Subject: A mantel clock that winds itself

Dear all,

We sell clocks to people who want something on the mantelpiece that they never have to wind or feed with batteries. We would like you to design a glazed mantel clock that winds itself from the changes of temperature in the room. Its works should be on view from all four sides, with some slow, quiet movement to watch. We expect to sell about 400 a year.

It has to fit in 260 mm high, 200 mm wide and 170 mm deep, knobs included, and weigh no more than 6.5 kg, so that one person can lift it down.

It will live in rooms between 17 and 27 °C. A change of one degree should wind it for two days' running. Fully wound, it should run for nine months in a room whose temperature never changes. In a van or a shut-up house it must come to no harm between 0 and 50 °C.

Mantelshelves are seldom true. The owner must be able to level the clock where it stands, without tools, on a shelf that slopes by 1 degree front to back or side to side. Before it is carried, the owner must be able to make the moving parts safe from outside the case, again without tools.

The front should open by at least 90 degrees, so that the hands can be set with a finger. The owner should also be able to trim the rate by 30 seconds a day either way.

Kind regards

The designer's answer:

**One degree is very little work**

The brief comes down to energy: two days' running from one degree, and nine months from none. The other load cases are 0 and 50 °C in storage, carrying, and a sloping shelf.

A bimetal strip yields at most E(Δα)² = 150,000 × (18 × 10⁻⁶)² = 5 × 10⁻⁵ mJ per mm³ for one degree. To give 8 mJ it would weigh at least 1.3 kg, which takes the clock past 6.5 kg. A sealed capsule of ethyl chloride weighs 90 g. At 96 mm across, its vapour gains about 0.048 bar on 65 cm², or 31 N, per degree, and it lengthens by 1 mm. The most that can be drawn is half the force over half the stroke, 7.8 mJ. I choose the capsule, with 15 mm of stroke from 15 to 30 °C.

Its charge is limited, so that all of it has evaporated at 30 °C. Above that only dry gas expands: at 50 °C it gains 20/303 of 1.9 bar, which adds about 80 N instead of about 1,000 N.

**A beat every thirty seconds**

The barrel holds roughly 300 N mm and turns once in 2961 hours, which is 0.3 × 2π / (2961 × 3600) = 0.18 µW. A 200 mm pendulum beats every 0.45 s and would get 0.08 µJ a beat, before friction. A balance twisting on a ribbon with a period of 60 s gets 5.3 µJ. It is also the slow movement that the customer wants to see.

The balance has 337 kg mm² and 270 g. A ribbon 0.183 × 0.05 mm and 116.5 mm long has a stiffness of 3.6 × 10⁻⁶ N m/rad, and 2π√(I/k) gives 60.5 s. The tension in the ribbon stiffens it by about 2% and brings that to 60.0 s. The 15-tooth escape wheel then turns four times an hour, and a 4:1 mesh gives the minute hand.

**Winding that can't overwind**

If the capsule wound the barrel directly, its force would climb by 31 N with every degree. Instead, warmth lets it compress a large soft spring (52 mm across, 2.2 mm wire, 55 to 69 N). On cooling, that spring pulls a chain round a wheel of 7 mm radius. Torque can't pass 69 × 7 = 483 N mm, less friction. When the mainspring balances the large spring, the capsule simply shrinks away.

One degree turns the chain wheel 8.2°. A ratchet of 120 teeth with a single click would waste up to 3° of that. Each click therefore has two leaves half a tooth apart, for steps of 1.5°, or 12 hours. A steady pin between the leaves' roots places each click, so it needs no setting.

Below 15 °C the click arm meets a stop, and the chain, good for 180 N, holds the spring.

**Losing little on the way**

Five meshes lead from the barrel to the minute arbor. Wheels are brass. The train's pinions are O1 tool steel, except the stainless one that turns with the centre wheel. From the third arbor on, pivots are 0.64 mm and run in ruby jewels; only the minute arbor's front end runs in a bronze pipe. The lever is 1 mm aluminium, poised by a bob, because its inertia is paid for at every beat. Its fork clears the 4 mm roller by 0.2 mm a side. The pallet stones have 0.25 mm of room behind them, so their depth can be set both ways.

**Hanging the works over the balance**

Columns from the floor would stand in front of the balance. I hang everything from the four case posts on bent brass straps, and of the works only the lock stands on the floor. A turned ring, 135 mm across, is the backbone. Two U-shaped cradles butt on ledges inside it, which fixes how deep the fork sits on the roller. The ribbon hangs from the ring's top, and the balance tube passes through its foot.

**Carrying it, and a shelf that slopes**

The ribbon already carries 2.65 N on 0.00915 mm², or 290 MPa. A jolt of 3 g would take it to 870 MPa, past its 750 MPa yield. Catching the rim would leave that load on the ribbon. So a knob on the plinth's right side releases a sprung plunger, which lifts the balance by 1 mm with 18 N and clamps its collar under the ring. The ribbon then hangs slack. In normal running a second collar limits any drop to 0.3 mm.

Four feet would rock, so the clock stands on three: a fixed one behind and two M5 screws in front. The screws can't turn. Knurled nuts, reached through slots over the front toes, raise and lower them while the clock stands.

**Making 400 a year**

- The plinth is sand-cast brass, milled outside. Its walls run from 9.7 mm at the foot to about 4.8 mm under the floor.
- Plates are laser cut and reamed. Straps and cradles are laser cut and bent, with an inner radius of one thickness.
- The drum round the capsule is spun from 1 mm sheet, with a rounded corner.
- Ring, rim and bezel are turned from tube, and small round parts from bar.
- Wheels, pinions and ratchet are hobbed, which needs room for the hob to run out. The escape wheel is milled.
- Posts, rails and door strips are brass bar, grooved, mitred and soldered before glazing.

Bought in are the capsule, ribbon assembly, mainspring, chain with its end eyes, jewels, pallet stones, bevelled glass, screws, pins and washers.

**Putting it together**

1. Solder posts, rails and straps into the upper case.
2. Build the balance into the ring with the top bridge, let the ribbon down from above, and fit the jaws that grip it.
3. Add the front cradle with the barrel, the rear frame, then the train and lever between their plates, the dial and the hands.
4. Wind the barrel by key. Fit the large spring, pin the chain, and close the back with drum, capsule and rear cradle.
5. Raise the works into the case from below and screw them to the straps. Fit side panes and doors, then the base with its lock and feet, and the top pane.

**Check against the brief**

- **Size:** met. 235 high, 176 wide over the floor, 150 deep over both door knobs.
- **Mass:** met, 5.6 kg.
- **Works on view:** met in part. There is glass on all four sides and the balance shows from each, but from behind the drum hides the train. The capsule fills that drum, so I also ask the buyer whether the balance alone is enough to watch from the back.
- **17 to 27 °C:** not shown at the warm end; the stroke covers 15 to 30 °C at one air pressure only. The return spring that takes up slack chain has little margin over friction at the warm end, and may miss the last degree or two below 30 °C. Thinner air also brings the warm end down, by 1 °C for 0.048 bar, or some 400 m of height. The spring's pull and the capsule's stroke have to be worked out for both together before release.
- **Two days from one degree:** missed in part. One degree gives four or five steps, 49 to 62 hours, but only while the mainspring is slack. At 280 N mm, two days take 280 × 2π × 48/2961 = 29 mJ, against the capsule's 7.8, and no gearing mends that. I estimate that a daily swing of about 1.7 °C keeps the clock going. A capsule with 29/7.8 = 3.7 times the area would be 96 × √3.7 = 185 mm across, and its drum, 18 mm larger, would pass the 200 mm allowed, so I have to ask the buyer: will a clock do that needs this daily swing once it is well wound? The model that follows keeps the present capsule and drum, and can't be released before the buyer has answered both this and the question about the back view.
- **Nine months' reserve:** to be tested. It takes 2.2 turns of the barrel. The spring's length allows about 12, but only those below 300 N mm count, so its torque curve has to show 2.2 there that still drive the train. The energy that reaches the balance is thin: I estimate 0.29 µJ a beat after a year, against 0.1 needed, and poor friction would use that up.
- **0 to 50 °C:** to be tested. By sum, the chain holds 55 N when cold, and the drum's cover takes about 80 N when hot.
- **Sloping shelf:** met. The front corners touch at 1.1° front to back, and the side ones at 2 mm in 74.5 mm, or 1.5°, side to side. A slope straight towards one front corner is limited to 0.9°. There is no bubble level; the clock is level when the balance hub hangs over the plunger's point.
- **Safe to carry:** to be tested. The knob works from outside without tools, and against a downward jolt the lock holds up to 18/2.65 = 6.8 times the balance's weight. Sideways knocks need a trial.
- **Front opening:** met, 140°.
- **Setting the hands:** met; the minute hand slips on a friction washer.
- **Rate:** met. The regulator moves the ribbon's grip by 0.146 mm either way, and 0.146/(2 × 116.5) × 86,400 = 54 s a day.

One trade-off remains: the works leave the case from below, so a service starts with taking off the base.

design.py (build123d, millimetres) builds the pieces and their assembly, and ends with product, the parts list, where each made piece names the folder of its shop programs. Its other words: bodies: what moves as one, the first standing still; joins: how the copies of a body hold; joints: a tree, each at 0 in the pose drawn; after: joints that move first; holds_by: the pair that keeps a setting, or hand, or load; lifted: off the floor for this move; flexible: thin and springy; stops: copies that meet at the end of a range; couples: gears, screws, belts and cables; followers: pushed along until they touch; springs: their two ends; cables: drawn only; order: each copy with the way it comes from, and how far; show: about six seconds of the product at work; comes_out: pulls right out; flexes: a piece that bends as the hinge; pushed: stays until it is moved on; bends: pressed aside as the other moves; in_place: wound, tied or threaded where it sits; yearly: how many are made in a year; spec: the ratings, loads, sizes and flows of such a product. Part 1 of 3:

FILE: design.py
"""Temperature-wound torsion mantel clock in a glazed brass case."""
from functools import cache
from itertools import pairwise
from math import acos, asin, atan2, cos, degrees, dist, hypot, pi, radians, sin, tan

from build123d import *


PRESS, PLAY, SHAKE = 0.02, 0.04, 0.1  # interference, running clearance, end play
WIDE_PRESS, PIN_HOLE = 0.08, 1.98  # interference over 10 across; the reamer for a pressed 2 mm dowel

# Case
WIDTH, DEPTH, HEIGHT = 172, 137, 235
PLINTH_W, PLINTH_D, PLINTH_H, PLINTH_SLOPE = 149, 118, 31, 8
PLINTH_WALL, DRAFT, PLINTH_INNER_R = 10, 1.5, 4
APRON, SIDE_APRON, TOE_X, SIDE_FOOT_Y = 10, 6.2, 44, 42
SLOT_W, SLOT_X, TOE_SWEEP = 2.5, 61, 3
FOOT_GAP = 2  # it stands on three points; its corners are clear for a shelf that slopes 1 degree
LEVELLERS, REAR_FOOT, FOOT_FLATS, FOOT_L = [(-46, -43), (46, -43)], (0, 45), 3.5, 21
THUMB_D, THUMB_T, THUMB_HUB = 32, 2.3, 2  # a knurled nut lies in the slot over each front toe and stands 1.2 out of it
LUGS, LUG_W, LUG_TOP = [*LEVELLERS, REAR_FOOT], 20, 19
FLOOR_T, OVERHANG = 2, 2
DECK = PLINTH_H + FLOOR_T
POST, RAIL_W, TOP_BORDER = 9, 11, 8.5
GLASS, GLASS_INSET, GLASS_ROOM, GROOVE_W, GROOVE_DEPTH, BEVEL, BEVEL_DEPTH = 3, 2, 1.2, 2.2, 2, 6, 1.3
GROOVE = GLASS_INSET + GLASS + 0.05 - GROOVE_W / 2  # takes the pane's bevelled edge
POST_H, POST_SCREW = HEIGHT - DECK, 4.2
POST_SCREWS = [(i * (WIDTH / 2 - POST_SCREW), j * (DEPTH / 2 - POST_SCREW)) for i in (-1, 1) for j in (-1, 1)]
DOOR_BAR, DOOR_LIP, DOOR_REBATE, DOOR_GAP, WASHER_T, WAVE_GAP = 5, 2.3, 1.5, 0.5, 0.3, 0.7
DOOR_W, DOOR_H = WIDTH - 2 * (POST + DOOR_GAP), POST_H - POST - WASHER_T - WAVE_GAP
PIVOT_X, PIVOT_INSET = DOOR_W / 2 - 6, 2.3
PIVOT, DOOR_STOP = (PIVOT_X, PIVOT_INSET - DEPTH / 2), (-PIVOT_X, DOOR_BAR + 1 - DEPTH / 2)
KNOB_INSET, DOOR_GLASS_INSET = 2, 1.2  # the lip bears on the pane's bevel
DOOR_CHAMFER = 0.8  # the door's heel passes its post by 0.3
LATCH_D, LATCH_DEPTH = 3.6, POST + 1.05  # the knob turns a pin behind the post

# Frame. Places in the mechanism are (x, height above the dial's centre); a level is the y of a rear face.
CENTRE_Z = 150
RING_R, RING_BORE_R, RING_W, RING_SCREW_Y, TOP_SCREW_ANGLES = 67.5, 64.5, 26, 7, (84, 96)
FRAME_T, BAND_W, BOSS_R, SEAT_PLAY = 3, 22, 24, 0.4
CRADLE_X, LEDGE, SEAT_R = RING_BORE_R + 0.3, 0.5, 2.5  # the legs' tips are milled to the ring's seats, and butt on a ledge
CRADLE_Y, REAR_CRADLE_Y, REAR_FRAME_Y = -22, 53, 12
CRADLE_FACE, REAR_FRAME_FACE = CRADLE_Y - FRAME_T, REAR_FRAME_Y - FRAME_T
STRAP_T, STRAP_W, STRAP_X, STRAP_Y, STRAP_SPACER = 2.5, 10, 80.7, DEPTH / 2 - POST, 2.2
POST_FIXING_X, POST_FIXINGS = 78.9, (-2.6, 2.6)  # two screws hold each strap to its post
FRONT_STRAP_SCREW, REAR_STRAP_SCREW, FRONT_STRAP_END, REAR_STRAP_END = 18, 44, 14, 35
PILLARS, DIAL_FEET = [(-54, -5), (54, -5), (8, -14)], [(-54, 6), (54, 6)]

# Motor
DRUM_R, DRUM_T, DRUM_H, DRUM_CORNER, DRUM_STUDS = 57, 1, 25.5, 3, [(-51.5, 0), (51.5, 0)]
DRUM_Y = REAR_CRADLE_Y - FRAME_T
STROKE, BELLOWS_D, BELLOWS_L = 15, 96, 15.5  # 15 to 30 C, drawn half way; a degree turns the chain wheel 8.2 degrees
BELLOWS_STUD = 5  # M5, on the capsule's back: it passes the drum and screws into the rear cradle
SEAT_T, GUIDE_T, COIL_D, COIL_WIRE = 3, 1.5, 52, 2.2  # 55 to 69 N, which winds the barrel to about 300 N mm
GUIDE_Y = DRUM_Y - DRUM_T - BELLOWS_L
COIL_L = GUIDE_Y - GUIDE_T - REAR_FRAME_Y
CHAIN_D, CHAIN_R, CHAIN_Y = 1.8, 7, 3.6  # gilt stainless chain, welded links of 0.45 wire, good for 180 N
EYE_T, EYE_L, EYE_SEAT_R = 0.6, 3, 6  # each end link is closed through a flat eye; one is screwed to a flat on the chain wheel
CHAIN_PIN_D, CHAIN_PIN_L, CHAIN_PIN_SINK = 1.5, 6, 0.9  # the other hangs on a pin, which lies in a groove of the spring's seat
CHAIN_PIN_Y = GUIDE_Y - GUIDE_T - CHAIN_PIN_SINK + CHAIN_PIN_D / 2
PULLEY_R, PULLEY_T, CHAIN_GROOVE, BLOCK_T = 3, 3.2, 2.2, 5
PULLEY = (-PULLEY_R, CHAIN_Y + PULLEY_R)
BLOCK_SCREWS = [(-PULLEY_R - 4, 5.3), (-PULLEY_R + 4, -5.3)]
ARM_Y, ARM_T, CLICK_WASHER_T, RATCHET_Y, RATCHET_T, HOLD_CLICK_Y = 0.8, 2, 0.5, -1.4, 4, -3.8
RATCHET_MODULE, RATCHET_TEETH = 0.3, 120  # hobbed, like a watch's; each click has two leaves half a tooth apart: a step is 12 hours
TOOTH = 360 / RATCHET_TEETH
CLICK_T, CLICK_W, CLICK_L, CLICK_LEAN, CLICK_TIP = 0.8, 0.4, 14.7, 32, (17.75, -0.31)
CLICK_SCREW_R, CLICK_SCREW_ANGLES, CLICK_TURN, HOLD_TURN = 27.3, (-50, -63), 60 * TOOTH, 97 * TOOTH
STEADY_R, STEADY_ANGLE, STEADY_HOLE = 28.5, -32.5, 2.02  # a steady pin between the leaves' roots places each click and takes its load
ARM_W, CLICK_POST_D, ARM_SWING = 6, 4.5, degrees(STROKE / 2 / CHAIN_R)
RETURN_D, RETURN_WIRE, RETURN_Y = 3.2, 0.4, 7.1
CRANK_R, CRANK_ANGLE, SPRING_ANCHOR = 14, 100, (48, 22)  # 31 degrees off dead centre at the cold stop: 38 N mm against 20 of drag
BARREL_Y, BARREL_L, BARREL_D, BARREL_BORE, BARREL_END, CORE_D = -7.5, 13.5, 44, 41, 1.5, 10
KEY_SQUARE, KEY_L = 2, 3.5  # takes a 2 mm clock key, to wind the barrel at assembly and to let it down
MAIN_T, MAIN_W, MAIN_TURNS = 0.35, 10, 8

# Train: module, wheel's teeth, pinion's leaves, and their profile shifts; 2961 hours to a turn of the barrel
BARREL_MESH, SECOND_MESH, THIRD_MESH = (0.5, 109, 17, 0, 0), (0.4, 84, 14, -0.3, 0.3), (0.3, 104, 12, -0.3, 0.3)
FOURTH_MESH, FIFTH_MESH, CENTRE_MESH = (0.3, 74, 50, 0, 0), (0.3, 72, 12, -0.3, 0.3), (0.3, 52, 13, -0.3, 0.3)
MINUTE_MESH, HOUR_MESH = (0.3, 78, 13, -0.3, 0.3), (0.3, 60, 30, 0.25, 0.25)  # 6 x 2
BACKLASH, WHEEL_T, THICK_WHEEL_T, BARREL_TEETH_W, HOUR_WHEEL_T = 0.025, 1.2, 1.5, 2, 1
PIVOT_D, PIVOT_L, JEWEL_D, JEWEL_T, SEAT_D = 0.64, 1.1, 2.5, 1, 2 + PRESS  # finer pivots cannot be ground
BACK_Y, BACK_T, FRONT_Y, FRONT_T, BRIDGE_T, BRIDGE_ARM_T = -34, 2.5, -47.5, 2, 3, 1.5
BACK_FACE, FRONT_FACE = BACK_Y - BACK_T, FRONT_Y - FRONT_T
SECOND_Y, CENTRE_Y, FOURTH_Y, THIRD_Y, MINUTE_Y, HOUR_Y = -30.3, -39.5, -41.7, -43.6, -45.7, -49.8
PINION_FACE, CENTRE_LEAVES_Y = MINUTE_Y + 0.3, THIRD_Y + 0.4
PLATE_PILLARS = [(-7.7, 14), (7.7, 14), (-17, -13.6), (17, -13.6)]
MOUNTS, BRIDGE_SCREWS, SCREW_SINK = [(-14.5, -3.5), (20.5, -1)], [(-5.3, -23.5), (5.3, -23.5)], 0.8
SIGHT_HOLES, BRIDGE_HOLE, BRIDGE_FOOT = [(-2.3, 15.7), (2.3, 15.7)], (0, -24.5), 6.4
BACK_HOLE, BOSS_HOLES = (-15.3, -9), [(7, 14), (-3, 21.5)]

# Escapement
ESCAPE_R, ESCAPE_ROOT, ESCAPE_TEETH, ESCAPE_Y, ESCAPE_T, ESCAPE_TURN = 6.4, 4.7, 15, -30.5, 1, 47.3
PALLET_RISE, STONE_L, LEVER_SWING = 8.6, 2.8, 7
STONE_ROOM = 0.25  # behind each stone in its slot, so that it can be set shallower as well as deeper
# radius and angle of the locking corner, lean, width and lift: 2.2 degrees of lock and 13 of draw on each
STONES = {"entry": (6.92, 44, 24, 1.2, 0.7), "exit": (6.84, 128, 10, 1, 0.95)}
LEVER_T, LEVER_W, FORK_V, FORK_TIP, FORK_W, ROLLER_D, ROLLER_R, FORK_PLAY = 1, 2, 42, 5.85, 6.8, 4, 5.5, 0.2
HORN = [(4, -2.05), (4.8, -1.55)]
TAIL, BOB_D = [(8.7, -6), (8.7, -11.5), (0, -22)], 10.5  # two tails pass round the escape wheel to a bob, which poises the lever
GUARD_D, GUARD_Y, GUARD_TIP, GUARD_RISE, GUARD_BEND = 0.8, 10.3, 3.35, 5, 1.2  # it lets the lever 0.65 degrees off its banking
SAFETY_D, SAFETY_H, CRESCENT, CRESCENT_D = 8.6, 2.8, (0, -5.05), 4
BANKING_PINS = [(-7.3, -10), (7.3, -10)]

# Dial
DIAL_Y, DIAL_T, DIAL_D, DIAL_OPENING, DOT_R, HOUR_DOT, MINUTE_DOT = -54, 1, 119, 69.5, 37.5, 1.2, 0.6
BEZEL_R, BEZEL_WALL, BEZEL_LIP_R, BEZEL_SKIRT, BEZEL_L = 66, 2, 58, 15, 19
HAND_T, HOUR_HAND_Y, MINUTE_HAND_Y, COLLET_T, HOUR_ANGLE, MINUTE_ANGLE = 0.2, -55.8, -57.3, 1.6, 64.5, -7
COLLET_FACE = MINUTE_HAND_Y - HAND_T - COLLET_T
PIPE_BORE, PIPE_END, TENSION_GAP = 3.2, MINUTE_HAND_Y + 2 * SHAKE, 0.6
POISE_R, POISE_T = 7.1, 2  # a weight on its arbor poises the minute hand, and passes 0.3 inside the escape pinion's leaves
POISE_Y = CENTRE_Y + TENSION_GAP + POISE_T

# Balance
RIM_R, RIM_WALL, RIM_Z, RIM_H, STUD_PITCH, STUD_L = 38, 3, 57.5, 19, 30, 7
SHIM_T = 0.5  # shims under the large studs poise and rate the balance: 0.1 under one is 0.005 mm and 15 s a day
CROSSBAR_Z, CROSSBAR_T, CROSSBAR_W, CROSSBAR_TURN, HUB_Z, HUB_D, HUB_SCREW = 69.5, 2.5, 14, 20, 58, 9, 5
TUBE_D, TUBE_BORE, TUBE_L, COLLAR_T, CONE_SLOPE = 5, 3, 138, 4, tan(radians(30))
BRIDGE_GAP, DROP_GAP = 1, 0.3  # the upper collar lands on the ring before the ribbon yields, at 750 MPa
RING_FLAT_R = RING_R - 0.5  # a flat under the ring takes the lower collar squarely, wherever the plunger has put it
GUIDE_DEPTH, GUIDE_HEAD = 8.5, 2  # the ribbon's guide, below and above the tube's top
TUBE_Z, TUBE_PLAY = HUB_Z + 1.5, 0.15  # the balance's weight cants the ribbon's foot against the drawn bore, so it lies still
CARRIER_Z, CARRIER_HUB, CARRIER_GAP, CARRIER_FLANGE = CENTRE_Z + 34, 5.2, 4.5, 1
TOP_BRIDGE_W, TOP_BRIDGE_T, REGULATOR, GUIDE_PIN = 20, 5, (0, 18), (-3.3, -6)
TOP_Z = CENTRE_Z + RING_BORE_R
CURB_Z, CURB_W, CURB_ENDS, CURB_T, SCALE_STEP, SCALE_R = CENTRE_Z + 50, 12, (-9, 22), 4, 20, (6.5, 9)  # a division is 10 s a day
JAW_Z, JAW_D, JAW_L, LEAF_T, LEAF_W, LEAF_SCREWS = CURB_Z + CURB_T / 2, 2, 6.4, 0.2, 3.6, (10.5, 14.7)
CURB_SPRING_D, CURB_SPRING_WIRE, CURB_SPRING_L = 6.5, 0.6, TOP_Z - TOP_BRIDGE_T - CURB_Z - CURB_T
RIBBON_W, RIBBON_T, RIBBON_L = 0.183, 0.05, 116.5  # length below the jaws: 60 s with 337 kg mm2 and 270 g on it, at G = 67 GPa
BUSH_H, LOCK_SCREW_TURN = 6.3, -30
BUSH_D, BUSH_L, PLUNGER_D, PLUNGER_Z, LOCK_GAP = 13, 27, 6, 17.5, 1.2
LOCK_SPRING_D, LOCK_SPRING_WIRE, LOCK_SPRING_L = 5.6, 0.8, 10  # 18 N on the locked balance
LOCK_Z, SHAFT_D, SHAFT_ENDS, THROW, LOCK_SWING = 23, 7, (3.3, 79), 1.5, 115.5  # the crank leaves the locked plunger by 0.5
LOCK_KNOB_X, LOCK_KNOB_D, LOCK_KNOB_L, LOCK_STOP_X, KEY_Z = 73, 14, 9, 63.2, 29  # on the plinth's right side
NOTCH_Z, NOTCH_H, NOTCH_X = LOCK_Z - THROW * sin(radians(LOCK_SWING)) - 1, 5.5, -0.5
KEYWAY, KEYWAY_W, KEYWAY_X = (KEY_Z - 2.7, KEY_Z + 0.4), 2.1, 2


def polar(r, angle, centre=(0, 0)):
    return centre[0] + r * cos(radians(angle)), centre[1] + r * sin(radians(angle))


def bearing(a, b):
    return degrees(atan2(b[1] - a[1], b[0] - a[0]))


def span(mesh):
    return mesh[0] * (mesh[1] + mesh[2]) / 2


def depthed(a, from_a, b, from_b):
    """The place at these distances from a and b, left of the way from a to b."""
    d = dist(a, b)
    return polar(from_a, bearing(a, b) + degrees(acos((from_a**2 + d**2 - from_b**2) / (2 * from_a * d))), a)


CENTRE, BARREL = (0, 0), (-22, 6)
ESCAPE, FOURTH = (0, span(CENTRE_MESH)), (0, -span(MINUTE_MESH))
PALLET, THIRD = (0, ESCAPE[1] + PALLET_RISE), (0, FOURTH[1] - span(THIRD_MESH))
FIFTH = depthed(CENTRE, span(FIFTH_MESH), FOURTH, span(FOURTH_MESH))
SECOND = depthed(THIRD, span(SECOND_MESH), BARREL, span(BARREL_MESH))
CRANK = polar(CRANK_R, CRANK_ANGLE, BARREL)
CLICK_SCREWS = [polar(CLICK_SCREW_R, a) for a in CLICK_SCREW_ANGLES]
CLICK_POSTS = [polar(CLICK_SCREW_R, HOLD_TURN + a, BARREL) for a in CLICK_SCREW_ANGLES]
STEADY_PIN, STEADY_POST = polar(STEADY_R, STEADY_ANGLE), polar(STEADY_R, HOLD_TURN + STEADY_ANGLE, BARREL)
HORN_ANGLE = HOLD_TURN + CLICK_SCREW_ANGLES[1] - CLICK_TURN - ARM_SWING - 2 * degrees(asin((ARM_W + CLICK_POST_D) / 4 / CLICK_SCREW_R))
UP = (Align.CENTER, Align.CENTER, Align.MIN)


# Features that many pieces share

def turn(*steps, start=0):
    """Revolves (diameter, end) steps about z."""
    with BuildSketch(Plane.XZ) as section:
        for d, end in steps:
            with Locations((0, start)):
                Rectangle(d / 2, end - start, align=Align.MIN)
            start = end
    revolve(section.sketch, Axis.Z)


def drill(d, *places, depth=300, point=False):
    """Holes down the z of each place: through, or blind and ending in the drill's point."""
    for place in places:
        with Locations(place):
            Cylinder(d / 2, 2 * depth if depth == 300 else depth, mode=Mode.SUBTRACT,
                     align=Align.CENTER if depth == 300 else (Align.CENTER, Align.CENTER, Align.MAX))
            if point:
                with Locations((0, 0, -depth)):
                    Cone(0, d / 2, 0.3 * d, align=(Align.CENTER, Align.CENTER, Align.MAX), mode=Mode.SUBTRACT)


def entry(point, outward):
    return Plane(point, z_dir=outward).location


def link(a, b, width, mode=Mode.ADD):
    with Locations(((a[0] + b[0]) / 2, (a[1] + b[1]) / 2)):
        SlotCenterToCenter(dist(a, b), width, rotation=bearing(a, b), mode=mode)


def wheel_of(mesh):
    return mesh[0], mesh[1], mesh[3]


def pinion_of(mesh):
    return mesh[0], mesh[2], mesh[4]


def gear(module, teeth, shift):
    """Outline of 20 degree teeth, one of them on +x."""
    pitch, alpha = module * teeth / 2, radians(20)
    base, tip, root = pitch * cos(alpha), pitch + module * (1 + shift), pitch - module * (1.25 - shift)
    half = (module * (pi / 2 + 2 * shift * tan(alpha)) - BACKLASH) / (2 * pitch) + tan(alpha) - alpha
    start = max(base, root)
    flank = [(r, degrees(half - tan(acos(base / r)) + acos(base / r))) for r in (start, (start + tip) / 2, tip)]
    edges = []
    for k in range(teeth):
        rise, fall = ([polar(r, 360 * k / teeth + side * a) for r, a in flank] for side in (-1, 1))
        foot, next_foot = polar(root, 360 * k / teeth + flank[0][1]), polar(root, 360 * (k + 1) / teeth - flank[0][1])
        edges += [Edge.make_three_point_arc(*rise), Edge.make_line(rise[2], fall[2]),
                  Edge.make_three_point_arc(*fall), Edge.make_line(foot, next_foot)]
        if root < base:
            edges += [Edge.make_line(fall[0], foot), Edge.make_line(polar(root, 360 * k / teeth - flank[0][1]), rise[0])]
    return Face(Wire(edges))


def add_teeth(spec, start, end):
    extrude(Pos(0, 0, start) * gear(*spec), end - start, dir=(0, 0, 1))


# Case

def make_plinth():
    inner_w, inner_d = PLINTH_W - 2 * PLINTH_WALL, PLINTH_D - 2 * PLINTH_WALL
    with BuildPart() as plinth:
        with BuildSketch():
            Rectangle(PLINTH_W, PLINTH_D)
        extrude(amount=PLINTH_H, taper=PLINTH_SLOPE)
        with BuildSketch():
            RectangleRounded(inner_w, inner_d, PLINTH_INNER_R)
        extrude(amount=PLINTH_H, taper=-DRAFT, mode=Mode.SUBTRACT)
        with BuildSketch():  # lugs for the levelling screws and the rear foot
            with Locations(*LUGS):
                RectangleRounded(LUG_W, LUG_W, 5)
        extrude(amount=LUG_TOP, taper=DRAFT)
        with BuildSketch():
            RectangleRounded(inner_w, inner_d, PLINTH_INNER_R)
        extrude(amount=APRON, mode=Mode.SUBTRACT)
        drill(4, REAR_FOOT)
        with BuildSketch(), Locations(*LEVELLERS):  # slots that keep the levelling screws from turning
            SlotCenterToCenter(3, FOOT_FLATS + 0.1)
        extrude(amount=LUG_TOP, mode=Mode.SUBTRACT)
        drill(SHAFT_D + 0.2, entry((PLINTH_W / 2, 0, LOCK_Z), (1, 0, 0)), depth=PLINTH_WALL + 1)  # for the lock
        Box(PLINTH_W, PLINTH_D, FOOT_GAP, align=UP, mode=Mode.SUBTRACT)
        Box(2 * TOE_X, PLINTH_D, APRON, align=UP, mode=Mode.SUBTRACT)
        Box(PLINTH_W, 2 * SIDE_FOOT_Y, SIDE_APRON, align=UP, mode=Mode.SUBTRACT)
        with BuildSketch(Plane.XZ.offset(inner_d / 2 - 1)):  # slots over the front toes
            with Locations((0, APRON - SLOT_W / 2)):
                SlotCenterToCenter(2 * SLOT_X, SLOT_W)
        extrude(amount=PLINTH_WALL + 1, mode=Mode.SUBTRACT)
        with BuildSketch():  # the toes sweep back
            with BuildLine():
                sweep_in = TangentArc((SLOT_X + 3, -PLINTH_D / 2), (TOE_X, TOE_SWEEP - PLINTH_D / 2), tangent=(-1, 0))
                Polyline(sweep_in @ 1, (TOE_X, -PLINTH_D / 2 - 1), (SLOT_X + 3, -PLINTH_D / 2 - 1), sweep_in @ 0)
            make_face()
            mirror(about=Plane.YZ)
        extrude(amount=APRON - SLOT_W / 2, dir=(0, 0, 1), mode=Mode.SUBTRACT)
    return plinth.part


def make_rear_foot():
    return make_round((10, APRON), (3, APRON + 1.5), (4, APRON + 7))


@cache
def make_levelling_screw():  # M5, with two flats
    with BuildPart() as screw:
        turn((10, 3), (3.8, 4.5), (5, FOOT_L))
        with Locations(*[(0, side * (FOOT_FLATS / 2 + 1), APRON - FOOT_GAP) for side in (-1, 1)]):
            Box(5, 2, FOOT_L, align=UP, mode=Mode.SUBTRACT)
    return screw.part


def make_thumb_wheel():
    with BuildPart() as wheel:
        turn((9, 0), (THUMB_D, THUMB_T), start=-THUMB_HUB)
        drill(5, CENTRE)
    return wheel.part


def both_doors(x, y):
    return [(x, y), (-x, -y)]


def make_floor():
    with BuildPart() as floor:
        with BuildSketch():
            RectangleRounded(WIDTH + 2 * OVERHANG, DEPTH + 2 * OVERHANG, 1)
        extrude(amount=FLOOR_T)
        drill(BUSH_D, (0, 0))  # holes for the lock, the doors and the posts
        drill(PIN_HOLE, *both_doors(*PIVOT), *both_doors(*DOOR_STOP))
        with Locations(*[entry((x, y, 0), (0, 0, -1)) for x, y in POST_SCREWS]):
            CounterSinkHole(1.7, 2.8, FLOOR_T, 90)
    return floor.part

@cache
def make_post(hand=1):
    """Its outer corner is the z axis; the two hands are mirror images."""
    with BuildPart() as post:
        with Locations((hand * POST / 2, POST / 2)):
            Box(POST, POST, POST_H, align=UP)
        for inward in ((hand, 0, 1), (0, 1, 1)):  # three-way mitre
            split(bisect_by=Plane((0, 0, POST_H), z_dir=inward), keep=Keep.BOTTOM)
        with Locations((hand * GROOVE, POST)):
            Box(GROOVE_W, 2 * GROOVE_DEPTH, POST_H, align=UP, mode=Mode.SUBTRACT)
        drill(3, entry((hand * POST_SCREW, POST_SCREW, 0), (0, 0, -1)), depth=8, point=True)
        drill(2, *[entry((hand * (WIDTH / 2 - POST_FIXING_X), POST, CENTRE_Z - DECK + z), (0, 1, 0)) for z in POST_FIXINGS], depth=5.5, point=True)
    return post.part

@cache
def make_rail(length, over_door):
    """Its outer top edge is the x axis."""
    with BuildPart() as rail:
        Box(length, RAIL_W, POST, align=(Align.CENTER, Align.MIN, Align.MAX))
        for end in (-1, 1):
            for outward in ((end, 1, 0), (end, 0, -1)):
                split(bisect_by=Plane((end * length / 2, 0, 0), z_dir=outward), keep=Keep.BOTTOM)
        with Locations((0, RAIL_W, 0)):  # rebate for the top pane
            Box(length, 2 * (RAIL_W - TOP_BORDER), 2 * GLASS, mode=Mode.SUBTRACT)
        if over_door:
            drill(PIN_HOLE, entry((PIVOT_X, PIVOT_INSET, -POST), (0, 0, -1)), depth=5, point=True)
        else:
            with Locations((0, GROOVE, -POST)):
                Box(length, GROOVE_W, 2 * GROOVE_DEPTH, mode=Mode.SUBTRACT)
    return rail.part


@cache
def make_door_bar(length, pivots=False, knob=False):
    with BuildPart() as bar:
        with BuildSketch():
            Trapezoid(length, DOOR_BAR, 45, align=(Align.CENTER, Align.MIN))
        extrude(amount=DOOR_BAR)
        split(bisect_by=Plane((0, DOOR_CHAMFER, DOOR_BAR), z_dir=(0, -1, 1)), keep=Keep.BOTTOM)
        with Locations((0, DOOR_BAR, 0)):
            Box(length, 2 * DOOR_REBATE, 2 * (DOOR_BAR - DOOR_LIP), mode=Mode.SUBTRACT)
        if pivots:  # at both ends, so that top and bottom are one piece
            drill(2.1, *[entry((x, 0, DOOR_BAR - PIVOT_INSET), (0, -1, 0)) for x in (-PIVOT_X, PIVOT_X)], depth=2.3, point=True)
        if knob:
            drill(2.1, (0, KNOB_INSET))
    return bar.part


@cache
def make_pane(width, height):
    with BuildPart() as pane:
        Box(width, height, GLASS - BEVEL_DEPTH, align=UP)
        for z, inset in ((GLASS - BEVEL_DEPTH, 0), (GLASS, BEVEL)):
            with BuildSketch(Plane.XY.offset(z)):
                Rectangle(width - 2 * inset, height - 2 * inset)
        loft(ruled=True)
    return pane.part


@cache
def make_knob():
    with BuildPart() as knob:
        turn((SEAT_D, -DOOR_BAR), (2.1 - PLAY, WAVE_GAP), (5, 2), (10.5, 6.5), start=-8.5)
        fillet(knob.edges().filter_by(GeomType.CIRCLE).group_by(SortBy.RADIUS)[-1], 1)
    return knob.part


@cache
def make_latch():
    with BuildPart() as latch:
        turn((LATCH_D, -DOOR_BAR), start=-LATCH_DEPTH - 2)
        drill(2, CENTRE)
        drill(PIN_HOLE, entry((0, 0, -LATCH_DEPTH), (1, 0, 0)))
    return latch.part


def add_angle(length, foot, thickness, width, plane=Plane.XY):
    """A bent strip about z: its outer faces run from the origin along +x (length) and +y (foot)."""
    with BuildSketch(plane) as section:
        Polygon((0, 0), (length, 0), (length, thickness), (thickness, thickness), (thickness, foot), (0, foot), align=None)
        fillet(section.vertices().sort_by_distance((0, 0))[0], 2 * thickness)
        fillet(section.vertices().sort_by_distance((thickness, thickness))[0], thickness)
    extrude(section.sketch, width / 2, both=True)


@cache
def make_strap(x, end, screw, hole):
    with BuildPart() as strap:
        add_angle(STRAP_Y - end, STRAP_X - x, STRAP_T, STRAP_W)
        drill(hole, entry((STRAP_Y - screw, STRAP_T, 0), (0, 1, 0)))
        drill(2.2, *[entry((0, POST_FIXING_X - x, z), (1, 0, 0)) for z in POST_FIXINGS])
    return strap.part


def make_front_strap():
    return make_strap(CRADLE_X + STRAP_SPACER, FRONT_STRAP_END, FRONT_STRAP_SCREW, 3.4)


def make_rear_strap():
    return make_strap(CRADLE_X, REAR_STRAP_END, REAR_STRAP_SCREW, 4.5)


@cache
def make_sleeve(d, bore, length):
    with BuildPart() as sleeve:
        Cylinder(d / 2, length, align=UP)
        drill(bore, CENTRE)
    return sleeve.part


def make_coil(d, wire, length):
    return make_sleeve(d, d - 2 * wire, length)


def make_strap_spacer():
    return make_sleeve(7, 3.4, STRAP_SPACER)


# Frame

RING_SCREWS = [((side * RING_R, 0, z), (side, 0, 0)) for side in (-1, 1) for z in (-RING_SCREW_Y, RING_SCREW_Y)]
RING_SCREWS += [((*polar(RING_R, a), 0), (*polar(1, a), 0)) for a in TOP_SCREW_ANGLES]


def make_ring():
    with BuildPart() as ring:
        Cylinder(RING_R, RING_W)
        drill(2 * RING_BORE_R, CENTRE)
        with BuildSketch(Plane.XY.offset(LEDGE), Plane.XY.offset(-LEDGE - RING_W)):  # seats for the cradles
            RectangleRounded(2 * RING_BORE_R, BAND_W + SEAT_PLAY + 2 * SEAT_R, SEAT_R)
        extrude(amount=RING_W, mode=Mode.SUBTRACT)
        Box(TOP_BRIDGE_W + SEAT_PLAY, RING_BORE_R, RING_W, align=(Align.CENTER, Align.MIN, Align.CENTER), mode=Mode.SUBTRACT)
        with Locations(*[entry(*screw) for screw in RING_SCREWS]):
            CounterSinkHole(1.7, 2.8, 5, 90)
        split(bisect_by=Plane((0, -RING_FLAT_R, 0), z_dir=(0, 1, 0)))
        drill(8, entry((0, -RING_R, 0), (0, -1, 0)), depth=5)  # the lower bridge
        drill(4.2, entry((0, RING_R, 0), (0, 1, 0)), depth=5)  # the suspension is let down through here
    return ring.part


def add_band(level, strap_screw, size):
    """A U whose web lies on z = 0 and whose legs run down into the ring."""
    leg = abs(level) - LEDGE
    with BuildSketch(Plane.XZ) as section:
        for inset, mode in ((0, Mode.ADD), (FRAME_T, Mode.SUBTRACT)):
            with Locations((0, FRAME_T - inset)):
                RectangleRounded(2 * (CRADLE_X - inset), 4 * leg, 2 * FRAME_T - inset, align=(Align.CENTER, Align.MAX), mode=mode)
        with Locations((0, -leg)):
            Rectangle(3 * RING_R, 4 * leg, align=(Align.CENTER, Align.MAX), mode=Mode.SUBTRACT)
        with Locations(*[(side * (RING_BORE_R - PLAY / 2 + 1), -leg) for side in (-1, 1)]):
            Rectangle(2, RING_W, mode=Mode.SUBTRACT)
    extrude(section.sketch, BAND_W / 2, both=True)
    for d, y in ((3, RING_SCREW_Y), (size, strap_screw)):
        drill(d, entry((0, 0, y - abs(level)), (1, 0, 0)))


def make_front_cradle():
    with BuildPart() as cradle:
        add_band(CRADLE_Y, FRONT_STRAP_SCREW, 3)
        with BuildSketch():
            Circle(BOSS_R)
            link(CENTRE, THIRD, 9)
        extrude(amount=FRAME_T)
        drill(JEWEL_D, PALLET, ESCAPE, THIRD)
        drill(3, BARREL)
        drill(3.4, *DIAL_FEET)
        drill(4, *PILLARS)
        drill(5, *MOUNTS)
        drill(1.2, *BOSS_HOLES)
    return cradle.part


def make_rear_cradle():
    with BuildPart() as cradle:
        add_band(DRUM_Y, REAR_STRAP_SCREW, 4)
        drill(3.4, *DRUM_STUDS)
        drill(BELLOWS_STUD, CENTRE)
    return cradle.part


def make_rear_frame():
    with BuildPart() as frame:
        with BuildSketch():
            Circle(36)
            link(*PILLARS[:2], 10)
            link(PILLARS[0], CLICK_POSTS[0], 10)
            link(CLICK_POSTS[0], STEADY_POST, 10)
            Polygon(PILLARS[0], CLICK_POSTS[0], CENTRE, align=None)
            link(CENTRE, SPRING_ANCHOR, 8)
            with Locations((PULLEY[0], 0)):
                SlotOverall(11, 4, mode=Mode.SUBTRACT)
        extrude(amount=FRAME_T)
        drill(2, SECOND, SPRING_ANCHOR)
        drill(3, BARREL, *CLICK_POSTS, STEADY_POST)
        drill(3.4, *PILLARS, *BLOCK_SCREWS)
    return frame.part


@cache
def make_frame_pillar():
    length = REAR_FRAME_FACE - CRADLE_Y
    with BuildPart() as pillar:
        turn((6, length), (4 + PRESS, length + FRAME_T))
        drill(3, entry((0, 0, 0), (0, 0, -1)), depth=9, point=True)
    return pillar.part


# Motor

def make_drum():  # its inside and its back
    with BuildPart() as drum:
        Cylinder(DRUM_R, DRUM_H, align=UP)
        fillet(drum.edges().sort_by(Axis.Z)[0], DRUM_CORNER)
        offset(amount=-DRUM_T, openings=drum.faces().sort_by(Axis.Z)[-1])
        drill(8, CENTRE)
        drill(3.4, *DRUM_STUDS)
    return drum.part


def make_drum_plate(r, opening, hole):  # the cover and the guide plate
    with BuildPart() as plate:
        Cylinder(r, GUIDE_T, align=UP)
        drill(opening, CENTRE)
        drill(hole, *DRUM_STUDS)
    return plate.part


def make_drum_cover():
    return make_drum_plate(DRUM_R, COIL_D + 4, 3.4)


def make_guide_plate():
    return make_drum_plate(DRUM_R - DRUM_T - 0.5, 8, 5.5)


@cache
def make_drum_stud():
    length = DRUM_H - DRUM_T
    with BuildPart() as stud:
        turn((3, 0), (5, length), start=-7)
        drill(3, (0, 0, length), depth=10, point=True)
    return stud.part


def make_bellows():  # the outside of a sealed unit
    with BuildPart() as bellows:
        turn((BELLOWS_STUD, 0), *[(BELLOWS_D - 10 * (k % 2), BELLOWS_L * (k + 1) / 7) for k in range(7)], start=-DRUM_T - FRAME_T)
    return bellows.part


def make_spring_seat():
    with BuildPart() as seat:
        turn((COIL_D - 2 * COIL_WIRE - 0.6, SEAT_T))
        drill(3.4, CENTRE, *[(-x, v) for x, v in (PILLARS[2], *BLOCK_SCREWS)])
        with BuildSketch():
            SlotCenterToCenter(CHAIN_PIN_L, CHAIN_PIN_D + 0.1)
        extrude(amount=CHAIN_PIN_SINK, mode=Mode.SUBTRACT)
    return seat.part


def make_chain_eye(d, hole):  # its narrow end takes the chain's last link
    with BuildPart() as eye:
        with BuildSketch():
            Circle(d / 2)
            link(CENTRE, (EYE_L, 0), 1.9)
        extrude(amount=EYE_T)
        drill(hole, CENTRE)
        drill(0.7, (EYE_L, 0))
    return eye.part


def make_pulley():
    flange = (PULLEY_T - CHAIN_GROOVE) / 2
    with BuildPart() as pulley:
        turn((2 * PULLEY_R + 1.2, flange), (2 * PULLEY_R - CHAIN_D, PULLEY_T - flange), (2 * PULLEY_R + 1.2, PULLEY_T))
        drill(2 + PLAY, CENTRE)
    return pulley.part


def make_pulley_block():  # a fork, which holds the pulley's pin at both ends
    with BuildPart() as block:
        with BuildSketch():
            RectangleRounded(15, 17, 1.5)
            link((-9, 0), (3.2, 0), PULLEY_T + 4 * SHAKE, Mode.SUBTRACT)
        extrude(amount=BLOCK_T)
        drill(3, *[(x + PULLEY_R, v) for x, v in BLOCK_SCREWS])
        drill(PIN_HOLE, entry((0, 0, REAR_FRAME_FACE - PULLEY[1]), (0, 1, 0)))
    return block.part


def make_chain_wheel():
    rear = REAR_FRAME_FACE - 2 * SHAKE
    groove, root, flange = rear - CHAIN_Y, 2 * CHAIN_R - CHAIN_D, 2 * CHAIN_R + 1.2
    with BuildPart() as wheel:
        turn((6, groove - CHAIN_GROOVE / 2 - 0.6), (flange, groove - CHAIN_GROOVE / 2), (root, groove + CHAIN_GROOVE / 2),
             (flange, rear - ARM_Y), (6 + 2 * PRESS, rear - ARM_Y + ARM_T))
        split(bisect_by=Plane.YZ.offset(-EYE_SEAT_R))
        drill(4, CENTRE)
        drill(2, entry((-EYE_SEAT_R, 0, groove), (-1, 0, 0)), depth=EYE_SEAT_R)
    return wheel.part


def make_click_arm():  # at the cold end its horn meets a post of the holding click, and the chain then holds the large spring
    crank = polar(CRANK_R, CRANK_ANGLE - CLICK_TURN)
    with BuildPart() as arm:
        with BuildSketch():
            Circle(6)
            for a, b in pairwise(sorted((*CLICK_SCREW_ANGLES, STEADY_ANGLE, HORN_ANGLE))):
                link(polar(CLICK_SCREW_R, a), polar(CLICK_SCREW_R, b), ARM_W)
            link(CENTRE, CLICK_SCREWS[1], ARM_W)
            Polygon(CENTRE, *CLICK_SCREWS[::-1], align=None)
            link(CENTRE, crank, ARM_W)
        extrude(amount=ARM_T)
        drill(6, CENTRE)
        drill(2, *CLICK_SCREWS, crank)
        drill(PIN_HOLE, STEADY_PIN)
    return arm.part


def make_click():
    # drawn about the ratchet's centre, the leaves as free: the teeth lift them 0.2 to 0.6 in their plane. A leaf stands steeper than
    # the tooth's flank, so its 22 N load seats it in the gap; seated, it would buckle at 95 N
    leaves = [Rot(0, 0, -k * TOOTH) * Location(CLICK_TIP, CLICK_LEAN - 90) for k in (0, 4.5)]
    roots = [tuple((leaf * Pos(CLICK_L, 0)).position)[:2] for leaf in leaves]
    with BuildPart() as click:
        with BuildSketch():
            with Locations(*leaves):
                Polygon((0, 0), (CLICK_L, 0), (CLICK_L, CLICK_W), (0.1, CLICK_W), align=None)
            link(*roots, 2.6)
            link(roots[1], CLICK_SCREWS[0], 2.6)
            link(*CLICK_SCREWS, 4.6)
            with Locations(STEADY_PIN):
                Circle(1.8)
        extrude(amount=CLICK_T, dir=(0, 0, 1))
        drill(2.1, *CLICK_SCREWS)
        drill(STEADY_HOLE, STEADY_PIN)
    return click.part


def make_ratchet():
    with BuildPart() as ratchet:
        add_teeth((RATCHET_MODULE, RATCHET_TEETH, 0), 0, RATCHET_T)
        turn((12, RATCHET_Y - BARREL_Y - SHAKE))
        drill(4.5, CENTRE)
    return ratchet.part


@cache
def make_click_post():
    length = REAR_FRAME_FACE - HOLD_CLICK_Y
    with BuildPart() as post:
        turn((3 + PRESS, 0), (CLICK_POST_D, length), start=-FRAME_T)
        drill(2, (0, 0, length), depth=6, point=True)
    return post.part


def make_steady_post():  # its nose is the holding click's steady pin
    length = REAR_FRAME_FACE - HOLD_CLICK_Y
    return make_round((3 + PRESS, 0), (CLICK_POST_D, length), (2, length + CLICK_T + 0.4), start=-FRAME_T)


def make_spring_post():  # one groove serves on the frame, the other on the click arm
    near, far = REAR_FRAME_FACE - RETURN_Y, RETURN_Y - ARM_Y
    return make_round((2 + PRESS, 0), (3.5, near - 0.5), (2.5, near + 0.5), (3.5, far - 0.5), (2.5, far + 0.5), (3.5, far + 1.3), start=-ARM_T)


def make_barrel():
    with BuildPart() as barrel:
        turn((BARREL_D, BARREL_L))
        add_teeth(wheel_of(BARREL_MESH), BARREL_L - BARREL_TEETH_W, BARREL_L)
        drill(BARREL_BORE, entry((0, 0, 0), (0, 0, -1)), depth=BARREL_L - BARREL_END)
        drill(BARREL_BORE + 1, entry((0, 0, 0), (0, 0, -1)), depth=BARREL_END)
        drill(5, CENTRE)
        drill(PIN_HOLE, entry((0, -BARREL_D / 2, BARREL_L / 2), (0, -1, 0)), depth=3)
    return barrel.part


def make_barrel_cover():
    return make_sleeve(BARREL_BORE + 1 + WIDE_PRESS, 5, BARREL_END)


def arbor_steps(*steps):
    """(diameter, y where it ends) from the rear; on an arbor z is the distance forward of the balance's axis."""
    turn(*[(d, -y) for d, y in steps[1:]], start=-steps[0])


def make_barrel_arbor():
    with BuildPart() as arbor:
        arbor_steps(REAR_FRAME_Y - 0.5, (3 - PLAY, REAR_FRAME_FACE - SHAKE), (4 - 2 * PLAY, RATCHET_Y), (4.5 + PRESS, BARREL_Y + SHAKE),
                    (5 - PLAY, BARREL_Y - BARREL_END - SHAKE), (CORE_D, BARREL_Y - BARREL_L + BARREL_END + SHAKE),
                    (5 - PLAY, CRADLE_Y + SHAKE), (3 - PLAY, CRADLE_FACE - 0.5), (2.6, CRADLE_FACE - 0.5 - KEY_L))
        with Locations((0, 0, 0.5 - CRADLE_FACE)), PolarLocations(KEY_SQUARE / 2 + 0.5, 4):
            Box(1, 3, KEY_L, align=UP, mode=Mode.SUBTRACT)
        drill(2, entry((0, -CORE_D / 2, BARREL_L / 2 - BARREL_Y), (0, -1, 0)), depth=6, point=True)
    return arbor.part


def make_mainspring():  # an eye at each end
    inner, outer = (CORE_D + MAIN_T) / 2 + 0.02, (BARREL_BORE - MAIN_T) / 2 - 0.02
    step = (outer - inner) / (2 * MAIN_TURNS)
    with BuildPart() as spring:
        with BuildSketch():
            for k in range(2 * MAIN_TURNS + 1):
                add(Location((step * (k % 2), 0), 180 * (k + 1)) * half_ring(inner + k * step))
        extrude(amount=MAIN_W / 2, both=True)
        for r in (inner, outer):
            drill(2.1, entry((0, -r - 0.5, 0), (0, -1, 0)), depth=1)
    return spring.part


def half_ring(r):
    with BuildSketch() as ring:
        Circle(r + MAIN_T / 2)
        Circle(r - MAIN_T / 2, mode=Mode.SUBTRACT)
        Rectangle(3 * r, 2 * r, align=(Align.CENTER, Align.MAX), mode=Mode.SUBTRACT)
    return ring.sketch


# Movement

WHEELS = {  # mesh, thickness, bore, spokes
    "second": (SECOND_MESH, THICK_WHEEL_T, 3, 0), "third": (THIRD_MESH, WHEEL_T, 2, 4), "fourth": (FOURTH_MESH, WHEEL_T, 2, 4),
    "fifth": (FIFTH_MESH, WHEEL_T, 2, 4), "centre": (CENTRE_MESH, WHEEL_T, 3, 0), "minute": (MINUTE_MESH, THICK_WHEEL_T, 3, 0)}


def make_wheel(name):
    mesh, thickness, bore, spokes = WHEELS[name]
    with BuildPart() as wheel:
        add_teeth(wheel_of(mesh), 0, thickness)
        drill(bore, CENTRE)
        if spokes:
            with BuildSketch() as crossings:
                Circle(mesh[0] * mesh[1] / 2 - 1.8)
                Circle(3, mode=Mode.SUBTRACT)
                with PolarLocations(0, spokes, 180 / spokes):
                    Rectangle(mesh[0] * mesh[1], 1.4, align=(Align.MIN, Align.CENTER), mode=Mode.SUBTRACT)
                fillet(crossings.vertices(), 0.6)
            extrude(amount=thickness, mode=Mode.SUBTRACT)
    return wheel.part


IN_CRADLE = CRADLE_FACE - SHAKE + PIVOT_L, (PIVOT_D, CRADLE_FACE - SHAKE)
IN_BACK_PLATE = BACK_FACE - SHAKE + PIVOT_L, (PIVOT_D, BACK_FACE - SHAKE)
FRONT_SHOULDER = FRONT_Y + SHAKE
IN_FRONT_PLATE = (PIVOT_D, FRONT_SHOULDER - PIVOT_L)
BRIDGE_SHOULDER = FRONT_FACE - BRIDGE_T + BRIDGE_ARM_T + SHAKE

ARBORS = {  # pinion's mesh, its rear and front, then the steps
    "second": (BARREL_MESH, -18, -22, REAR_FRAME_Y - 0.5, (2 - PLAY, REAR_FRAME_FACE - SHAKE), (5, SECOND_Y),
               (3 + PRESS, BACK_Y + 3 * SHAKE), (2 - PLAY, BACK_FACE + 0.3)),
    "third": (SECOND_MESH, -29.5, -32.5, *IN_CRADLE, (4, THIRD_Y), (SEAT_D, FRONT_SHOULDER), IN_FRONT_PLATE),
    "fourth": (THIRD_MESH, FOURTH_Y - WHEEL_T, PINION_FACE, *IN_BACK_PLATE, (SEAT_D, PINION_FACE),
               (2 - 2 * PLAY, BRIDGE_SHOULDER), (PIVOT_D, BRIDGE_SHOULDER - PIVOT_L)),
    "fifth": (FOURTH_MESH, -41.2, -43.2, *IN_BACK_PLATE, (4, THIRD_Y), (SEAT_D, FRONT_SHOULDER), IN_FRONT_PLATE),
    "cannon": (MINUTE_MESH, PINION_FACE, FRONT_SHOULDER, *IN_BACK_PLATE, (SEAT_D, POISE_Y - POISE_T), (2.1 - PLAY, PINION_FACE),
               (PIPE_BORE - PLAY, MINUTE_HAND_Y), (2, COLLET_FACE - COLLET_T)),
    "escape": (CENTRE_MESH, -39.1, -41.2, *IN_CRADLE, (SEAT_D, ESCAPE_Y - ESCAPE_T), (3, FRONT_SHOULDER), IN_FRONT_PLATE),
    "pallet": (None, 0, 0, *IN_CRADLE, (SEAT_D, ESCAPE_Y - LEVER_T), (2.5, FRONT_SHOULDER), IN_FRONT_PLATE)}


def make_arbor(name):
    mesh, rear, front, *steps = ARBORS[name]
    with BuildPart() as arbor:
        arbor_steps(*steps)
        if mesh:
            add_teeth(pinion_of(mesh), -rear, -front)
    return arbor.part


def make_escape_wheel():  # teeth lean forward, so that only their tips touch
    corners = [(ESCAPE_R, -1.8), (ESCAPE_R, 0), (ESCAPE_ROOT, -8), (ESCAPE_ROOT, 9)]
    with BuildPart() as wheel:
        with BuildSketch() as teeth:
            Polygon(*[polar(r, a + 360 * k / ESCAPE_TEETH) for k in range(ESCAPE_TEETH) for r, a in corners], align=None)
            fillet([v for v in teeth.vertices() if hypot(v.X, v.Y) < ESCAPE_R - 0.1], 0.52)  # for a 1 mm cutter
        extrude(amount=ESCAPE_T)
        turn((6, 0), start=-3.5)
        drill(2, CENTRE)
    return wheel.part


STONE_PLACES = {name: Location(polar(r, a, (0, -PALLET_RISE)), a + lean) for name, (r, a, lean, *_) in STONES.items()}


def make_stone(name):  # its origin is the locking corner
    width, lift = STONES[name][3:]
    with BuildPart() as stone:
        with BuildSketch():
            Polygon((0, 0), (STONE_L, 0), (STONE_L, width), (-lift, width), align=None)
        extrude(amount=LEVER_T)
    return stone.part


FORK_RISE, FORK_REACH = FORK_V - PALLET[1], -ESCAPE_Y - FORK_TIP


def make_lever():  # anchor, tails, and fork with horns
    with BuildPart() as lever:
        with BuildSketch():
            Circle(2)
            with Locations(TAIL[-1]):
                Circle(BOB_D / 2)
            for (name, place), side in zip(STONE_PLACES.items(), (1, -1)):
                width = STONES[name][3]
                heel = tuple((place * Pos(3, width / 2)).position)[:2]
                for a, b in pairwise([(0, 0.4), heel, *[(side * x, v) for x, v in TAIL]]):
                    link(a, b, 1.6)
                with Locations(place * Pos(2.4, width / 2)):
                    RectangleRounded(3, width + 2.2, 0.5)
                with Locations(place * Pos(0, width / 2)):
                    Rectangle(STONE_L + STONE_ROOM, width + 0.05, align=(Align.MIN, Align.CENTER), mode=Mode.SUBTRACT)
        extrude(amount=LEVER_T)
        corner = Plane((0, FORK_RISE + LEVER_T / 2, LEVER_T), x_dir=(0, -1, 0), z_dir=(1, 0, 0))
        add_angle(FORK_RISE + LEVER_T / 2, FORK_REACH + LEVER_T - 8, LEVER_T, LEVER_W, corner)
        with BuildSketch(Plane.XZ.offset(-FORK_RISE)), Locations((0, -FORK_REACH)):
            half = [(ROLLER_D / 2 + FORK_PLAY, 0), *HORN, (FORK_W / 2, 1.2), (FORK_W / 2, 5.5), (LEVER_W / 2, 8)]
            Polygon(*half, *[(-x, y) for x, y in half[::-1]], align=None)
            SlotCenterToCenter(2, ROLLER_D + 2 * FORK_PLAY, rotation=90, mode=Mode.SUBTRACT)
        extrude(amount=LEVER_T / 2, both=True)
        drill(2, CENTRE)
        drill(GUARD_D + 0.05, entry((0, FORK_RISE + LEVER_T, ESCAPE_Y + GUARD_Y), (0, 1, 0)), depth=2 * LEVER_T)
    return lever.part


def make_guard_pin():  # stands in the fork, and points at the safety roller
    with BuildPart() as guard:
        with BuildLine(Plane.YZ):
            FilletPolyline((0, 0), (0, GUARD_RISE), (GUARD_Y - GUARD_TIP, GUARD_RISE), radius=GUARD_BEND)
        with BuildSketch():
            Circle(GUARD_D / 2)
        sweep()
    return guard.part


def make_front_plate():
    with BuildPart() as plate:
        with BuildSketch() as outline:
            half = [(0, -35), (8, -26.5), (11, -21.5), (23, -13.4), (10.5, -7.5), (10.5, 17), (5, 17), (2.5, 21.5)]
            Polygon(*half, *[(-x, v) for x, v in half[:0:-1]], align=None)
            fillet(outline.vertices(), 2.7)
            Polygon((10, -7), (14.3, -2), (14.3, 2), (10, 6), align=None)
            with Locations(FIFTH):
                Circle(2.9)
            with Locations(FOURTH):
                Circle(7.5, mode=Mode.SUBTRACT)
        extrude(amount=FRONT_T)
        drill(JEWEL_D, PALLET, ESCAPE, FIFTH, THIRD)
        drill(4.5, CENTRE)
        drill(3, *PLATE_PILLARS)
        drill(4.2, *[(x, v, FRONT_T) for x, v in PLATE_PILLARS], depth=SCREW_SINK)
        drill(2, *BRIDGE_SCREWS)
        drill(1.5, *SIGHT_HOLES)
    return plate.part


def make_back_plate():
    with BuildPart() as plate:
        with BuildSketch() as outline:
            Polygon((-22.5, -29), (-6, -37.5), (6, -37.5), (11, -22), (20.5, -16), (20.5, -11), (12, -7), (25, -5), (25, 3.5), (11, 6),
                    (11, 19), (4.5, 19), (4.5, 15), (-4.5, 15), (-4.5, 19), (-11, 19), (-11, 3), (-20, 0.5), align=None)
            fillet(outline.vertices(), 1.8)
        extrude(amount=BACK_T)
        drill(JEWEL_D, CENTRE, FOURTH, FIFTH)
        drill(2, SECOND, BACK_HOLE)
        drill(3, *PLATE_PILLARS)
        drill(5.5, *MOUNTS, ESCAPE)
        drill(7.5, THIRD)
    return plate.part


@cache
def make_plate_pillar():
    length = BACK_FACE - FRONT_Y
    with BuildPart() as pillar:
        turn((3 + PRESS, 0), (4.5, length), (3 - PLAY, length + 1), start=-BACK_T)
        drill(2, (0, 0, length + 1), depth=5.5, point=True)
    return pillar.part


@cache
def make_mount_pillar():
    length = CRADLE_FACE - BACK_Y
    with BuildPart() as pillar:
        turn((5 + PRESS, 0), (8, length), (5.5 - PLAY, length + 2), start=-FRAME_T)
        drill(4, (0, 0, length + 2), depth=9, point=True)
    return pillar.part


def make_minute_bridge():
    foot = BRIDGE_SCREWS[0][1]
    with BuildPart() as bridge:
        with BuildSketch():
            with Locations((0, foot)):
                RectangleRounded(16.5, BRIDGE_FOOT, 2)
            with Locations(FOURTH):
                Circle(2.8)
            Polygon((-3.3, foot), (3.3, foot), (2.8, FOURTH[1]), (-2.8, FOURTH[1]), align=None)
        extrude(amount=BRIDGE_T)
        with Locations((0, foot + BRIDGE_FOOT / 2, 0)):
            Box(20, 20, BRIDGE_T - BRIDGE_ARM_T, align=(Align.CENTER, Align.MIN, Align.MIN), mode=Mode.SUBTRACT)
        drill(JEWEL_D, FOURTH)
        drill(2.2, *BRIDGE_SCREWS)
        drill(4.2, *[(x, v, BRIDGE_T) for x, v in BRIDGE_SCREWS], depth=1)
        drill(1, BRIDGE_HOLE)
    return bridge.part


def make_centre_pinion():  # turns on the cannon pinion's arbor when the hands are set
    with BuildPart() as pinion:
        arbor_steps(CENTRE_Y, (3 + PRESS, PINION_FACE))
        add_teeth(pinion_of(FIFTH_MESH), -CENTRE_LEAVES_Y, -PINION_FACE)
        drill(2.1, CENTRE)
    return pinion.part


def make_counterpoise():
    with BuildPart() as weight:
        with BuildSketch():
            Circle(POISE_R)
            Rectangle(2 * POISE_R, POISE_R, align=(Align.CENTER, Align.MIN), mode=Mode.SUBTRACT)
            Circle(2.5)
        extrude(amount=POISE_T)
        drill(2, CENTRE)
    return weight.part


def make_minute_pinion():
    with BuildPart() as pinion:
        arbor_steps(PINION_FACE - SHAKE, (3 + PRESS, BRIDGE_SHOULDER))
        add_teeth(pinion_of(HOUR_MESH), THICK_WHEEL_T - MINUTE_Y, -BRIDGE_SHOULDER)
        drill(2, CENTRE)
    return pinion.part


def make_hour_pipe():  # bears the cannon pinion at its tip, and takes the hour wheel's weight off it
    with BuildPart() as pipe:
        arbor_steps(FRONT_Y, (4.5 + PRESS, FRONT_FACE), (4.3 - 2 * PLAY, PIPE_END))
        drill(PIPE_BORE, CENTRE)
        drill(3.4, entry((0, 0, -FRONT_Y), (0, 0, -1)), depth=7, point=True)
    return pipe.part


def make_hour_wheel():
    with BuildPart() as wheel:
        arbor_steps(FRONT_FACE - SHAKE, (7, HOUR_HAND_Y + COLLET_T), (5.5 + PRESS, PIPE_END))
        add_teeth(wheel_of(HOUR_MESH), -HOUR_Y, HOUR_WHEEL_T - HOUR_Y)
        drill(4.3, CENTRE)
    return wheel.part


# Dial and hands

DOTS = [(polar(DOT_R, 6 * k), MINUTE_DOT if k % 5 else HOUR_DOT) for k in range(60)]


def make_dial():
    with BuildPart() as dial:
        Cylinder(DIAL_D / 2, DIAL_T, align=UP)
        drill(DIAL_OPENING, CENTRE)
        for d in (MINUTE_DOT, HOUR_DOT):
            with Locations(*[(*place, DIAL_T) for place, size in DOTS if size == d]):
                Cone(0, d / 2, d / 2, align=(Align.CENTER, Align.CENTER, Align.MAX), mode=Mode.SUBTRACT)
    return dial.part


def make_bezel():
    bore, seat, lip = BEZEL_R - BEZEL_WALL, DIAL_D / 2 + 0.1, BEZEL_SKIRT + DIAL_T
    with BuildPart() as bezel:
        with BuildSketch(Plane.XZ) as section:
            Polygon((bore, 0), (BEZEL_R, 0), (BEZEL_R, BEZEL_L), (BEZEL_R - 3.5, BEZEL_L), (BEZEL_LIP_R, lip + 0.7), (BEZEL_LIP_R, lip),
                    (seat, lip), (seat, BEZEL_SKIRT - 0.5), (bore, BEZEL_SKIRT - 0.5), align=None)
            fillet(section.vertices().group_by(Axis.Y)[-1], 2.5)
        revolve(axis=Axis.Z)
    return bezel.part


@cache
def make_dial_foot():
    with BuildPart() as foot:
        turn((7, CRADLE_FACE - DIAL_Y))
        drill(3, entry((0, 0, 0), (0, 0, -1)), depth=9, point=True)
    return foot.part
